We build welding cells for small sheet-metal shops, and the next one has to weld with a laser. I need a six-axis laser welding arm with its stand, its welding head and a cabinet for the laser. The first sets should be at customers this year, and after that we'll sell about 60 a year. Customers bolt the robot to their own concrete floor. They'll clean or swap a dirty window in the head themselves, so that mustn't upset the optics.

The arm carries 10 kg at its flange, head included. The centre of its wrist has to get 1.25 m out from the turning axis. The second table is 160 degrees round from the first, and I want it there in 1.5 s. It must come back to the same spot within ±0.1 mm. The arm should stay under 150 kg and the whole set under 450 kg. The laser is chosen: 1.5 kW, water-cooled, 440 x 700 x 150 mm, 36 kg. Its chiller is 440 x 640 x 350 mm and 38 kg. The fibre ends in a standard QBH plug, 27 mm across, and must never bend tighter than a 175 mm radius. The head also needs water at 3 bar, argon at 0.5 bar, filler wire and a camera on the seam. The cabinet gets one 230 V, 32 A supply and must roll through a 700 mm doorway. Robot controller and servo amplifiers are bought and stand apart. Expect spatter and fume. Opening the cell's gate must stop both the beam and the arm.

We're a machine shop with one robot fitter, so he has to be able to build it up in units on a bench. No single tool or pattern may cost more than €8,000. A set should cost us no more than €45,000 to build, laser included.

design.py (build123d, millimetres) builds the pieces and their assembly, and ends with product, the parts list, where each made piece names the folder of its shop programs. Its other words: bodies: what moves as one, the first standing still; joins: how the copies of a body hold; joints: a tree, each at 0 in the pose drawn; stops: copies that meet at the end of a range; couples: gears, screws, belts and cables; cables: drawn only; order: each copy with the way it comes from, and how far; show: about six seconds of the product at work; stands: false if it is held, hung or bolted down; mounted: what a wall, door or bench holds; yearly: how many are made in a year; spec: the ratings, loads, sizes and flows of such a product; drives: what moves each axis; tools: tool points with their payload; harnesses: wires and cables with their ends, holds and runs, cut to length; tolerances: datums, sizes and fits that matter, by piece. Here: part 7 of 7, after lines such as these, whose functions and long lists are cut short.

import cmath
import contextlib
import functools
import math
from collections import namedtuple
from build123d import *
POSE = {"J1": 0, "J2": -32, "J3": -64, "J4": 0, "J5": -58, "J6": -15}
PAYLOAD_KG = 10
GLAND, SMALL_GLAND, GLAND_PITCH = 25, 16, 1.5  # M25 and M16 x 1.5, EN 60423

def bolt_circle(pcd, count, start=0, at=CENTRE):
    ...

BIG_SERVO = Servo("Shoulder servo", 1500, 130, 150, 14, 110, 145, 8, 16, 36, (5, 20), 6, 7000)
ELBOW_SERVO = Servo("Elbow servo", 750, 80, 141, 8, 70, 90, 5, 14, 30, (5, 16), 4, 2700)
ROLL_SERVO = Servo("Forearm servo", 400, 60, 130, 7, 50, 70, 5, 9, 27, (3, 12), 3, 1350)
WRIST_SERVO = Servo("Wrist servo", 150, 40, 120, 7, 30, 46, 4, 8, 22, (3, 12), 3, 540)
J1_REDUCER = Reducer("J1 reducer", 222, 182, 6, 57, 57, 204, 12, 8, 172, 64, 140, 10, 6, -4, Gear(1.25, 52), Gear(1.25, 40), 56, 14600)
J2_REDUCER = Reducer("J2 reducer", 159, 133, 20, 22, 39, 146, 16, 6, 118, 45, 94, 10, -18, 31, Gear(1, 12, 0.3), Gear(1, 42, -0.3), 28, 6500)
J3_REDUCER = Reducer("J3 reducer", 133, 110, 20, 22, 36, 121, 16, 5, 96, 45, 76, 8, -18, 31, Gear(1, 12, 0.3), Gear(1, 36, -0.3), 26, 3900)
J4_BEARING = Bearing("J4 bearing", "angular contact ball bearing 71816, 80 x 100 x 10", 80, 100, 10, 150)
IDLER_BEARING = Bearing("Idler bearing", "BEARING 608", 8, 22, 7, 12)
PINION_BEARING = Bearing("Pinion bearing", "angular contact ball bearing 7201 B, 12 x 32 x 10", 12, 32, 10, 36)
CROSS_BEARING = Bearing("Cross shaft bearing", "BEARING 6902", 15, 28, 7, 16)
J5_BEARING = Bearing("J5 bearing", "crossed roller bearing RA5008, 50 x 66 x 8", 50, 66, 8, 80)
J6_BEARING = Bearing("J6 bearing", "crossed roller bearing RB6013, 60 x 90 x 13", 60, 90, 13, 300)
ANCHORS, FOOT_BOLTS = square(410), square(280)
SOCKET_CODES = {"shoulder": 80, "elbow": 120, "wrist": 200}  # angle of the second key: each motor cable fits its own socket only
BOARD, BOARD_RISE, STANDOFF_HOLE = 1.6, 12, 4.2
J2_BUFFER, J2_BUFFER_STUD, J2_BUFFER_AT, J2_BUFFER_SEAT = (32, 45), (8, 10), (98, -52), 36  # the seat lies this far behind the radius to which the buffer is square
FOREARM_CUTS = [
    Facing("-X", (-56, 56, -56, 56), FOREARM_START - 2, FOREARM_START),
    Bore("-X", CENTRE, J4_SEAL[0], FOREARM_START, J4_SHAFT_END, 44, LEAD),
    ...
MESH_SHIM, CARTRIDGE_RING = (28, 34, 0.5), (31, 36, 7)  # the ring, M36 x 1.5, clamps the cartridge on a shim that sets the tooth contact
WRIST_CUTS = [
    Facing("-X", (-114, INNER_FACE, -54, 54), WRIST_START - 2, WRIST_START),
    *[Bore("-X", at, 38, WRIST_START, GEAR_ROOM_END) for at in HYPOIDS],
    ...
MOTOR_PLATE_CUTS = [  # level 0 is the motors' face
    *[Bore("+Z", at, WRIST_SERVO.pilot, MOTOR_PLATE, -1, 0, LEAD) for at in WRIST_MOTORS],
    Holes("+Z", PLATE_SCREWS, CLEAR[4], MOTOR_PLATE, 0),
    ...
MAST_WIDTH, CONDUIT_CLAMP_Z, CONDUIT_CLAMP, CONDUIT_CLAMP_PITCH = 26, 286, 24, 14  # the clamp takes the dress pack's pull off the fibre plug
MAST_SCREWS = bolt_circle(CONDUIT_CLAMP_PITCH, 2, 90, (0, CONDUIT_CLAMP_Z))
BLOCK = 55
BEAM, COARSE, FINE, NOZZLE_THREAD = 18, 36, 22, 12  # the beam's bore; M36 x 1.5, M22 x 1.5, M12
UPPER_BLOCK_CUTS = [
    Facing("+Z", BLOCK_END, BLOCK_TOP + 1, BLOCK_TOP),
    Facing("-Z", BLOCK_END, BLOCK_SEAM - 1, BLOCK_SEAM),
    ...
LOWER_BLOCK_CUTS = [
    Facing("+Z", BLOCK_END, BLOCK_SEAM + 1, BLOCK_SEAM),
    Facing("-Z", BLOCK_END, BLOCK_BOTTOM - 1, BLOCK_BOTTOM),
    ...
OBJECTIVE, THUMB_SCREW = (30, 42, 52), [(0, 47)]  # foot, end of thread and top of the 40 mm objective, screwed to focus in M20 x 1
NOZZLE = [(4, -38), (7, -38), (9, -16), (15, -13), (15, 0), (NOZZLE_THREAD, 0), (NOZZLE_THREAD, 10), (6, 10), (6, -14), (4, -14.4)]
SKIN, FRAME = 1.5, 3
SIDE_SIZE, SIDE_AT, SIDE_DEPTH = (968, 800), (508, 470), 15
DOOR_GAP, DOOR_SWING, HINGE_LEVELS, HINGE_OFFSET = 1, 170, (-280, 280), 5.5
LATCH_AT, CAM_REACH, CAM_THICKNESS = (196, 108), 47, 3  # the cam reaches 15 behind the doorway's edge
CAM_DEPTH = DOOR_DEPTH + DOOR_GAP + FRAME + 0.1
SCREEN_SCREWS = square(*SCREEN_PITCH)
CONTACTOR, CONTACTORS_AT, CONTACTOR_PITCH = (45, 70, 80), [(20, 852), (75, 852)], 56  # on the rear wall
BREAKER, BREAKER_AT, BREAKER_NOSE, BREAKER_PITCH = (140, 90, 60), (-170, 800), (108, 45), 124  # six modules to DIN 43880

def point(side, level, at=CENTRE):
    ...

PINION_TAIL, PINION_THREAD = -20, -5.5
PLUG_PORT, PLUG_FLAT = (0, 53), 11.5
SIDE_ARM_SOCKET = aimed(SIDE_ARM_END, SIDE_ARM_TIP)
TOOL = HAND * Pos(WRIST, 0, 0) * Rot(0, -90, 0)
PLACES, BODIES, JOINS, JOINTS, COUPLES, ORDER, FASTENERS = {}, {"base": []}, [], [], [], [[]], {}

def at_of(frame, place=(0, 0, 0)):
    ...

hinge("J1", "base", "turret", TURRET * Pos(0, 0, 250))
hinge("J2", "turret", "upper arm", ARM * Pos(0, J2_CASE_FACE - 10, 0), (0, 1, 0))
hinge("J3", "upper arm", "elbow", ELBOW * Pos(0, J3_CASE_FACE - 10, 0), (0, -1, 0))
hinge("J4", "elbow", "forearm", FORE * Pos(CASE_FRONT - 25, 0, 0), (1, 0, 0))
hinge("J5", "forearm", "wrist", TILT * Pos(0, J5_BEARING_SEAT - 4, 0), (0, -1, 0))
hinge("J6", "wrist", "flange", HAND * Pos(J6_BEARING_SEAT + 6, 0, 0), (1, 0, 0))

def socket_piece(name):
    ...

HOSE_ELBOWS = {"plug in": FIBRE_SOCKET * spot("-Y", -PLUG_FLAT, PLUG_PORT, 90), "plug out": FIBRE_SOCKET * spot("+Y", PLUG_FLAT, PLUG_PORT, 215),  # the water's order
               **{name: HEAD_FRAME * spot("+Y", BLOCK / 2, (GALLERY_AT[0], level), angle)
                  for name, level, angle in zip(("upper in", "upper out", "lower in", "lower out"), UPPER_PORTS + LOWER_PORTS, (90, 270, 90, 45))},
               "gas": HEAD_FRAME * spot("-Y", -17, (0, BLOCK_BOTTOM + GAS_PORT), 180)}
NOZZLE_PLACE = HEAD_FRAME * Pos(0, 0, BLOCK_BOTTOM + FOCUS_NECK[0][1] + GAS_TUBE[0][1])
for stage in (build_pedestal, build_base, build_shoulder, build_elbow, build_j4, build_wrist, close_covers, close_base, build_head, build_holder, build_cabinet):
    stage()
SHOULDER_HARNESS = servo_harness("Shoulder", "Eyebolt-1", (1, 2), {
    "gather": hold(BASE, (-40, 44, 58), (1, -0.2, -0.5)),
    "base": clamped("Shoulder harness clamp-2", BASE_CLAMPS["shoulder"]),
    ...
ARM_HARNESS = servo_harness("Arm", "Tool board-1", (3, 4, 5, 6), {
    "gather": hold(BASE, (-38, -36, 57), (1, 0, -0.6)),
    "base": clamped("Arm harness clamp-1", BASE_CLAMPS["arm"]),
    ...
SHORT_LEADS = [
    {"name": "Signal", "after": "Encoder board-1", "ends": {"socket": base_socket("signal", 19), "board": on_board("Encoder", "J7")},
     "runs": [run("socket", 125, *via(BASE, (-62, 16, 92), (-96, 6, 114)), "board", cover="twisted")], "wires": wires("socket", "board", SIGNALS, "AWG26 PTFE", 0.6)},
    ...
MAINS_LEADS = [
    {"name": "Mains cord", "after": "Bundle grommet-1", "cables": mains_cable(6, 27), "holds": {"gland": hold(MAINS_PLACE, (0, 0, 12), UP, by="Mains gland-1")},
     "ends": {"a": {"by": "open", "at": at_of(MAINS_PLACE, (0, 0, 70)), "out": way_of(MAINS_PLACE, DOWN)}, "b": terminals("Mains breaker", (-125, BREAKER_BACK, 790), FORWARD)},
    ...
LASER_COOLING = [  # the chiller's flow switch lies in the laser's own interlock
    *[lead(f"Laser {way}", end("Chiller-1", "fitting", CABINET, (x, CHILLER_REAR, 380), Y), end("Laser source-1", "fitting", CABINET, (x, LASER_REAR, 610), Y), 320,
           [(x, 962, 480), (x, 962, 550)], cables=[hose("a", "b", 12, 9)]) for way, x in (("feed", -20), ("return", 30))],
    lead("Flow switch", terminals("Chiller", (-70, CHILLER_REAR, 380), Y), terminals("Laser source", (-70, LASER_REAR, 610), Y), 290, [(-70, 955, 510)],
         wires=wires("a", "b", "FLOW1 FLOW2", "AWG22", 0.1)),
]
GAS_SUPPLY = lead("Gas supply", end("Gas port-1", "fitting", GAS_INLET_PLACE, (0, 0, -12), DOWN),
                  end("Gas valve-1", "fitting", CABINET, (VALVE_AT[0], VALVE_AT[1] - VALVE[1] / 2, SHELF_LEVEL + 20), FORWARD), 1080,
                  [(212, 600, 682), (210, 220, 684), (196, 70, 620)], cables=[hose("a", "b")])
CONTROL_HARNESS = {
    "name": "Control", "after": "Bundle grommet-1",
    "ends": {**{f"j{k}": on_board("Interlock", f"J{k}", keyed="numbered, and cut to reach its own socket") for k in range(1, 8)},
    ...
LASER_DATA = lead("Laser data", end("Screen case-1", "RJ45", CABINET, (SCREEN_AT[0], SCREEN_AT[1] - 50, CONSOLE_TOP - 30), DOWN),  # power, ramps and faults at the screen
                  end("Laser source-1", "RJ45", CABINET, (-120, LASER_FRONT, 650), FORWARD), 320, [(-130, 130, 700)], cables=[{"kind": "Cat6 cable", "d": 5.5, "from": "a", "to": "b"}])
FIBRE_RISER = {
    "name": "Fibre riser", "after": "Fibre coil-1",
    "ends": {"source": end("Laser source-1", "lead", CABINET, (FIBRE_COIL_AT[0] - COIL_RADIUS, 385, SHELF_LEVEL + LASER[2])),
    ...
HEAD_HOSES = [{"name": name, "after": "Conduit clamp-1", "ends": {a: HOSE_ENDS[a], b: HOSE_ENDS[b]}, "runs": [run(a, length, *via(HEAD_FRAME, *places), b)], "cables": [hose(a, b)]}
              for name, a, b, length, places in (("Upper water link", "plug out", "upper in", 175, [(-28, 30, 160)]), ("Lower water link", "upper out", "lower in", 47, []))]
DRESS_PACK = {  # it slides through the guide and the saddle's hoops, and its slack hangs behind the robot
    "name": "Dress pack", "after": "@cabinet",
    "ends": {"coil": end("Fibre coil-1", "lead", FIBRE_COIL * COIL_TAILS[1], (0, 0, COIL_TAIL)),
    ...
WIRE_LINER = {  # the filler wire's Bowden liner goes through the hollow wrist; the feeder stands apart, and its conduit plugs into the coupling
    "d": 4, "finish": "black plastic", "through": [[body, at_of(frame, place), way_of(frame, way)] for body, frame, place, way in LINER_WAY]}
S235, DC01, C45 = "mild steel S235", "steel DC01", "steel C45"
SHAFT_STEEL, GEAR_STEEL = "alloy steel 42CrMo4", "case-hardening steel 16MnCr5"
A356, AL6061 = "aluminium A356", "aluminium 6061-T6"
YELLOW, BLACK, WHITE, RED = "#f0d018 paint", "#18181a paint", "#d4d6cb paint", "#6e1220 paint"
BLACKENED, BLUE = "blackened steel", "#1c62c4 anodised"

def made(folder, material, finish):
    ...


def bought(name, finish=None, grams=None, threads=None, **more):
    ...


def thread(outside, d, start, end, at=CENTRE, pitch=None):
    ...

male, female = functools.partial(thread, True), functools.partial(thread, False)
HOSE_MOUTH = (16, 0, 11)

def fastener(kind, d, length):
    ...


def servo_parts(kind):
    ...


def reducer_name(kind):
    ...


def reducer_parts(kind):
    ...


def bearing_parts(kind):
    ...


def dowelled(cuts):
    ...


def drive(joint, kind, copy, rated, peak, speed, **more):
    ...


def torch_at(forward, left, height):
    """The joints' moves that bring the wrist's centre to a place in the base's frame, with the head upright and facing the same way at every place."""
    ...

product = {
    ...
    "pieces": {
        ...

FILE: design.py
        "Console cheek": made("console_cheek", S235, WHITE),
        "Push bar": made("push_bar", AL6061, "aluminium"),
        "Interlock board": made("interlock_board", "FR4", "green plastic"),
        "Door": made("door", DC01, BLACK),
        "Side panel": made("side_panel", DC01, WHITE),
        "J2 bolt ring": made("j2_bolt_ring", SHAFT_STEEL, BLACKENED),
        "J3 bolt ring": made("j3_bolt_ring", SHAFT_STEEL, BLACKENED),
        "J4 take-up gear": made("j4_take_up_gear", GEAR_STEEL, "steel"),
        "J4 gear spring": made("j4_gear_spring", "spring steel", "steel"),
        "J4 cable hood": made("j4_cable_hood", "PA12", BLACK),
        "Forearm tube": made("forearm_tube", "PA12", "black plastic"),
        "Forearm gasket": made("forearm_gasket", "rubber NBR", "black rubber"),
        "Forearm end gasket": made("forearm_end_gasket", "foam", "black rubber"),
        "Focus sleeve": made("focus_sleeve", AL6061, "aluminium"),
        "Focus ring": made("focus_ring", AL6061, "aluminium"),
        "Bundle bracket": made("bundle_bracket", S235, BLACK),
        "Cross shaft spacer": made("cross_shaft_spacer", C45, BLACKENED),
        "Pinion spacer": made("pinion_spacer", C45, BLACKENED),
        "Push bar cap": made("push_bar_cap", AL6061, WHITE),
        "Anchor stud": bought("bonded anchor stud M16, its end above the floor", "zinc steel", 52, [male(16, 0, 34)]),
        "Washer M16": bought("ISO7089 M16"),
        "Nut M16": bought("ISO4032 M16"),
        "Levelling shim": bought("shim ring 17 x 40, from a set of 0.2 to 2", "steel", 8),
        "O-ring 102": bought("ORING 99x3"),
        "O-ring 191": bought("ORING 188x3"),
        "J1 reducer input bearing": bought(reducer_name(J1_REDUCER), "steel", 50),
        "J1 reducer thrust bearing": bought(reducer_name(J1_REDUCER), "steel", 25),
        "O-ring 55": bought("ORING 52x3"),
        "Tube seal": bought("radial lip seal 50 x 62 x 7", "black rubber", 18, material="rubber NBR"),
        "Arm harness clamp": bought("hinged cable clamp 11 mm", "black plastic", 12, material="PA6"),
        "Shoulder harness clamp": bought("hinged cable clamp 8.5 mm", "black plastic", 12, material="PA6"),
        "Foot bolt": bought("ISO4017 M16x60"),
        "Panel socket": bought("M23 bulkhead coupler, 250 V", "steel", 60, [male(GLAND, 0, -12)]),
        **{socket_piece(name): bought(f"M23 bulkhead coupler, 12 poles, 250 V, coded {code} degrees", "steel", 60, [male(GLAND, 0, -12)]) for name, code in SOCKET_CODES.items()},
        "Socket nut": bought("lock nut M25 x 1.5", "steel", 8, [female(GLAND, 0, 4)]),
        "Air port": bought("bulkhead push-in union for 4 mm hose", "brass", 22, [male(12, 0, -12)]),
        "Gas port": bought("bulkhead push-in union for 6 mm hose", "brass", 22, [male(12, 0, -12)]),
        "Thin nut M12": bought("ISO4035 M12"),
        "Board standoff": bought("self-clinching standoff M3 x 12", "zinc steel", 2, [female(3, 0, BOARD_RISE)]),
        "Battery case": bought("panel battery case for 4 C cells, 6 V, with contacts and leads", "black plastic", 90, material="ABS"),
        "C cell": bought("alkaline C cell LR14 1.5 V", "steel", 66),
        "Battery cap": bought("battery case cap with bridge contacts", "black plastic", 35, material="ABS"),
        "O-ring 120": bought("ORING 117x3"),
        "Key 5x20": bought("parallel key DIN 6885 A 5 x 5 x 20", "steel", 4),
        "End washer M6": bought("wide washer 6.4 x 22 x 2", "zinc steel", 4),
        "Loop harness clamp": bought("hinged cable clamp 21 mm", "black plastic", 12, material="PA6"),
        "O-ring 125": bought("ORING 122x3"),
        "Eyebolt": bought("eyebolt DIN 580 M10", "zinc steel", 90, [male(10, 0, -17)]),
        "Conduit gland": bought("conduit fitting M25 x 1.5", "black plastic", 5, [male(GLAND, 0, -8)], material="PA6"),
        "Key 5x16": bought("parallel key DIN 6885 A 5 x 5 x 16", "steel", 3),
        "Harness gland": bought("split cable gland M25 x 1.5", "black plastic", 18, [male(GLAND, 0, -8)], material="PA6"),
        "Wrist gland": bought("cable gland M16 x 1.5", "black plastic", 6, [male(SMALL_GLAND, 0, -8, pitch=GLAND_PITCH)], material="PA6"),
        "Wrist gland nut": bought("lock nut M16 x 1.5", "brass", 3, [female(SMALL_GLAND, 0, 3, pitch=GLAND_PITCH)]),
        "Tool socket": bought("M23 panel socket, 6 poles", "steel", 60, [male(GLAND, 0, -12), thread(True, 23, 20, 8, pitch=1)]),
        "Socket cap": bought("M23 sealing cap", "aluminium", 12, [thread(False, 23, 8, 20, pitch=1)]),
        "J4 seal": bought("radial lip seal 90 x 110 x 12", "black rubber", 54, material="rubber NBR"),
        "Dowel": bought("ISO2338 5x16"),
        "Key 3x12": bought("parallel key DIN 6885 A 3 x 3 x 12", "steel", 1),
        "End washer M3": bought("wide washer 3.2 x 12 x 1", "zinc steel", 1),
        "Sight glass": bought("oil sight glass M22 x 1.5", "clear", 9, [male(22, 0, -9)], material="PA6"),
        "Wrist harness clamp": bought("hinged cable clamp 7 mm", "black plastic", 12, material="PA6"),
        "J5 seal": bought("radial lip seal 55 x 63 x 5", "black rubber", 14, material="rubber NBR"),
        "J6 seal": bought("radial lip seal 68 x 80 x 8", "black rubber", 27, material="rubber NBR"),
        "J6 bevel wheel": bought("hardened bevel gear, module 2, 40 teeth, lapped with its mate", "steel", 245),
        "Snap ring": bought("snap ring clip SW 58 for shafts", BLACKENED, 5, material="spring steel", flexible=True),
        "J6 bevel pinion": bought("hardened bevel gear, module 2, 32 teeth, lapped with its mate", "steel", 210),
        "J5 ring gear": bought("hypoid reducer gear set 50 : 1, lapped as a pair", "steel", 290),
        "J6 ring gear": bought("hypoid reducer gear set 30 : 1, lapped as a pair", "steel", 120),
        "End washer M4": bought("wide washer 4.3 x 20 x 1.2", "zinc steel", 2),
        "End cap": bought("rubber-covered sealing end cap 16 x 4", "black rubber", 2, material="rubber NBR"),
        "J5 hypoid pinion": bought("hypoid reducer gear set 50 : 1, lapped as a pair", "steel", 85, [male(12, 0.5, PINION_THREAD, pitch=1)]),
        "J6 hypoid pinion": bought("hypoid reducer gear set 30 : 1, lapped as a pair", "steel", 100, [male(12, 0.5, PINION_THREAD, pitch=1)]),
        "Insert M4": bought("INSERT M4x6"),
        "Beam splitter": bought("45 degree dichroic plate in a 28 mm tube, passes 1070 nm", "black anodised", 30),
        "Camera mirror": bought("45 degree rod mirror 14 mm", "chrome", 4, material="glass"),
        "Camera body": bought("C-mount seam camera 5 V 2 W", "#17399c paint", 120),
        "Camera front": bought("C-mount seam camera 5 V 2 W", BLACK, 25, [female(25.4, 0, 7)]),
        "Camera back": bought("C-mount seam camera 5 V 2 W", BLACK, 25),
        "Collimator lens": bought("fused silica lens 30 mm, focal length 75, coated for 1070 nm", "clear", 8, material="glass"),
        "Fibre socket": bought("QBH fibre connector with its bayonet receiver", "stainless steel", 260, [male(COARSE, 0, -10)]),
        "Fibre plug": bought("QBH fibre connector with its bayonet receiver", "stainless steel", 150,
                             [{**female(6, 0, 0), "from": list(point("Y", way * PLUG_FLAT, PLUG_PORT)), "to": list(point("Y", way * (PLUG_FLAT - 5.5), PLUG_PORT))} for way in (-1, 1)]),
        "Hose elbow": bought("swivel push-in elbow M6 for 6 mm hose", "steel", 12, [male(6, 0, -5)]),
        "Protective window": bought("fused silica window 22 x 3", "clear", 3, material="glass"),
        "Focus lens": bought("fused silica lens 22 mm, focal length 200, coated for 1070 nm", "clear", 3, material="glass"),
        "Side arm stud": bought("jointed holding arm with central lock", BLACK, 5, [male(6, 0, -10)]),
        "Side arm links": bought("jointed holding arm with central lock", RED, 100, [{**female(6, 0, -9), "from": at_of(SIDE_ARM_SOCKET), "to": at_of(SIDE_ARM_SOCKET, (0, 0, -9))}]),
        "Wire guide": bought("adjustable filler wire guide on an M6 stud", BLACKENED, 70, [male(6, 0, -7)]),
        "End washer M8": bought("wide washer 8.4 x 24 x 2", "zinc steel", 6),
        "Clinch nut M5": bought("CLINCH M5"),
        "Panel boss": bought("tapped weld boss M5, 12 x 13.5", BLACK, 9, [female(5, 0, SIDE_DEPTH - SKIN)], material=S235),
        "Hinge pin": bought("weld-on lift-off hinge 60 mm", BLACK, 16, material=S235),
        "Caster fork": bought("swivel caster 56 mm with brake and M12 stem, 100 kg", BLACKENED, 260, [male(12, 0, 22)]),
        "Caster wheel": bought("swivel caster 56 mm with brake and M12 stem, 100 kg", "black plastic", 85),
        "Chiller": bought("water chiller 230 V 1800 W with pump, fan, thermostat, flow switch and two circuits", "grey paint", 38000),
        "Laser source": bought("water-cooled fibre laser source, 1.5 kW at 1070 nm, 230 V", "dark grey paint", 36000),
        "Power supply": bought("enclosed power supply 230 V to 24 V 75 W, fused", "aluminium", 300),
        "Gas valve": bought("solenoid gas valve 24 V 4 W", "black plastic", 150),
        "Mains breaker": bought("enclosed two-pole main switch 230 V 32 A with 30 mA RCD, and circuit breakers of 20, 10 and 2 A as fuses", "grey plastic", 750,
                                [female(4, 0, -9, at) for at in bolt_circle(BREAKER_PITCH, 2)]),
        "Mains gland": bought("cable gland M25 x 1.5", "black plastic", 18, [male(GLAND, 0, -8)], material="PA6"),
        "Screen case": bought("touch panel 24 V 6 W", "dark grey plastic", 600, [female(3, 0, 6, at) for at in SCREEN_SCREWS]),
        "Screen glass": bought("touch panel 24 V 6 W", "#d9d7cc plastic", 120),
        "Start button": bought("push button 22 mm, 1 NO, 3 A", "#14553c plastic", 30, [male(22, 0, -14)]),
        "Button nut": bought("lock nut M22 x 1.5", "zinc steel", 7, [female(22, 0, 4)]),
        "Gas button": bought("latching push button 22 mm, 1 NO, 3 A", "white plastic", 30, [male(22, 0, -14)]),
        "Stop button": bought("emergency stop button 22 mm, 4 NC, 3 A", "#3a1414 plastic", 45, [male(22, 0, -14)]),
        "Bundle grommet": bought("split grommet 56 for a 34 mm bundle", "black rubber", 30, material="rubber EPDM"),
        "Fibre coil": bought("armoured delivery fibre, spare turns tied as a coil", "#e3cb2c plastic", 1650),
        "Shelf grommet": bought("grommet edging for 2 mm sheet, cut to 683", "black rubber", 10, material="rubber EPDM"),
        "Roof grommet": bought("split oblong membrane grommet 36 x 130 for 3 mm sheet", "light grey rubber", 18, material="rubber EPDM"),
        "Coil strap": bought("hook-and-loop strap 20 x 300", "black fabric", 5, material="fabric"),
        "Hinge socket": bought("weld-on lift-off hinge 60 mm", BLACK, 16, material=S235),
        "Door latch": bought("quarter-turn lever latch with lock and detents, 22 mm barrel", BLACK, 130, [male(22, 0, -14)]),
        "Latch lever": bought("quarter-turn lever latch with lock and detents, 22 mm barrel", BLACK, 110, [female(5, 0.2 - CAM_DEPTH - CAM_THICKNESS, 10.2 - CAM_DEPTH - CAM_THICKNESS)]),
        "Latch cam": bought("latch tongue 47 mm for an 8 square", "zinc steel", 22),
        "Stop pin": bought("ISO2338 20x45"),
        "Stop buffer": bought("polyurethane buffer sleeve 19.5 x 26 x 20, 95 Shore A", "black plastic", 5, material="TPU"),
        "J2 buffer": bought("polyurethane stop buffer 32 x 45 on an M8 stud, 95 Shore A", "black plastic", 55, [male(J2_BUFFER_STUD[0], 0, -J2_BUFFER_STUD[1])], material="TPU"),
        "O-ring 72": bought("ORING 70x2"),
        "Liner coupling": bought("bulkhead quick coupling for a filler wire conduit", "brass", 22, [male(12, 0, -12)]),
        "Bore seal": bought("radial lip seal 50 x 58 x 4", "black rubber", 5, material="rubber NBR"),
        "Key 5x12": bought("parallel key DIN 6885 A 5 x 5 x 12", "steel", 2),
        "Mesh shim": bought("shim ring 28 x 34, from a set of 0.3 to 0.7", "steel", 1),
        "J5 ring shim": bought("shim ring 50 x 55, from a set of 0.1 to 0.5 in steps of 0.02", "steel", 1),
        "J6 ring shim": bought("shim ring 15 x 19, from a set of 0.1 to 0.5 in steps of 0.02", "steel", 0.3),
        "Pinion lock nut": bought("slotted lock nut KM1, M12 x 1", "steel", 7, [female(12, 0, 4, pitch=1)]),
        "Cartridge ring": bought("slotted threaded ring M36 x 1.5", "steel", 13, [male(CARTRIDGE_RING[1], 0, CARTRIDGE_RING[2])]),
        "Wrist dowel": bought("ISO2338 5x28"),
        "Camera objective": bought("achromatic objective, focal length 40, with 1070 nm blocking filter, in an M20 x 1 cell", "black anodised", 10, [male(20, *OBJECTIVE[1::-1])]),
        "O-ring 37": bought("ORING 34x3"),
        "O-ring 28": bought("ORING 26x2"),
        "Conduit clamp": bought("hinged conduit clamp 34 mm with a rib that locks in the corrugation, and a tapped foot", "black plastic", 25,
                                [{**female(5, 0, 9), "from": [-BLOCK / 2, y, z - CONDUIT_CLAMP_Z], "to": [9 - BLOCK / 2, y, z - CONDUIT_CLAMP_Z]} for y, z in MAST_SCREWS], material="PA6"),
        "Drawer O-ring": bought("O-ring seal 24 x 1", "black rubber", 0.1, material="rubber NBR"),
        "Optic seal": bought("spring-energised PTFE face seal for a 22 mm window", "white plastic", 0.5, material="PTFE", flexible=True),
        "Lock cover": bought("quarter-turn lever latch with lock and detents, 22 mm barrel", "chrome", 15),
        "Safety relay": bought("two-channel safety relay 24 V 2.5 W, monitored start, 3 force-guided NO, 6 A", "yellow plastic", 190),
        "Serrated washer": bought("serrated lock washer DIN 6798 A 5.3", "zinc steel", 0.3),
        "Laser contactor": bought("two-pole contactor 230 V 32 A with mirror contact, coil 24 V 4 W with suppressor", "grey plastic", 400,
                                  [female(4, 0, 9, at) for at in bolt_circle(CONTACTOR_PITCH, 2, 90)]),
        "Key switch": bought("key switch 22 mm, 2 NO, 3 A, key free when off", "chrome", 60, [male(22, 0, -14)]),
        "Emission lamp": bought("LED warning lamp 22 mm, 24 V 0.5 W", "orange plastic", 20, [male(22, 0, -14)]),
        **{name: part for kind in (BIG_SERVO, ELBOW_SERVO, ROLL_SERVO, WRIST_SERVO) for name, part in servo_parts(kind).items()},
        **{name: part for kind in (J1_REDUCER, J2_REDUCER, J3_REDUCER) for name, part in reducer_parts(kind).items()},
        **{name: part for kind in (J4_BEARING, IDLER_BEARING, PINION_BEARING, CROSS_BEARING, J5_BEARING, J6_BEARING) for name, part in bearing_parts(kind).items()},
        **{name: fastener(*size) for name, size in FASTENERS.items()},
    },
    "bodies": BODIES,
    "joins": JOINS,
    "joints": JOINTS,
    "couples": COUPLES,
    "stops": [{"joint": "door", "at": DOOR_SWING, "between": ["Door-1", "Side frame-1"]}],
    "drives": [  # rated: the motor's torque x ratio x efficiency; peak: the amplifier's limit, set to what reducers, keys and bearings allow
        drive("J1", BIG_SERVO, 1, 490, 1200, 210),  # 4.77 N m x 129.5 x 0.8
        drive("J2", BIG_SERVO, 2, 570, 1030, 190),  # 4.77 x 141 x 0.85
        drive("J3", ELBOW_SERVO, 1, 245, 610, 210),  # 2.39 x 121 x 0.85
        drive("J4", ROLL_SERVO, 1, 58, 100, 400),  # 1.27 x 51 x 0.9
        drive("J5", WRIST_SERVO, 1, 25, 50, 400),  # 0.477 x 75 x 0.7
        drive("J6", WRIST_SERVO, 2, 17, 30, 600, **{"with": "J5"}),  # 0.477 x 56.25 x 0.65
    ],
    "harnesses": [SHOULDER_HARNESS, ARM_HARNESS, *SHORT_LEADS, *MAINS_LEADS, *LASER_COOLING, GAS_SUPPLY, CONTROL_HARNESS, LASER_DATA, FIBRE_RISER, *HEAD_HOSES, DRESS_PACK],
    "cables": [WIRE_LINER],
    "tools": [{"on": "Tool flange-1", "at": at_of(TOOL), "payload_kg": PAYLOAD_KG}],
    "tolerances": {"Forearm": dowelled(FOREARM_CUTS), "Wrist motor plate": dowelled(MOTOR_PLATE_CUTS), "Wrist housing": dowelled(WRIST_CUTS),
                   "Lower head block": dowelled(LOWER_BLOCK_CUTS), "Upper head block": dowelled(UPPER_BLOCK_CUTS)},
    "order": ORDER[0],
    "show": [
        {"move": torch_at(850, -240, 520), "seconds": 1.2},
        *[{"move": torch_at(850, left, 520), "light": True, "seconds": 0.9, "steady": True} for left in (0, 240)],
        {"move": {"J1": -158, "J2": 34, "J3": 80, "J4": -60, "J5": -10, "J6": -90}, "seconds": 1.7},
        {"move": {joint: 0 for joint in POSE}, "seconds": 1.4},
    ],
    "stands": False,  # the robot is anchored; the cabinet stands by itself, and tips at over 20 degrees
    "mounted": ["Floor plate-1", *[f"Anchor stud-{k + 1}" for k in range(len(ANCHORS))]],
    # The arm weighs 130 kg. Pedestal (80), head with holder (5) and laser cabinet (165) are estimates.
    "spec": {"grams": 380000, "volts": 230, "flows": [
        *[{"of": "water", "bar": 3, "in": at_of(HOSE_ELBOWS[f"{part} in"], HOSE_MOUTH), "out": at_of(HOSE_ELBOWS[f"{part} out"], HOSE_MOUTH), "bore": 2} for part in ("plug", "upper", "lower")],
        {"of": "argon", "bar": 0.5, "in": at_of(HOSE_ELBOWS["gas"], HOSE_MOUTH), "out": at_of(NOZZLE_PLACE, (0, 0, NOZZLE[0][1] + 2)), "bore": 2}]},
}
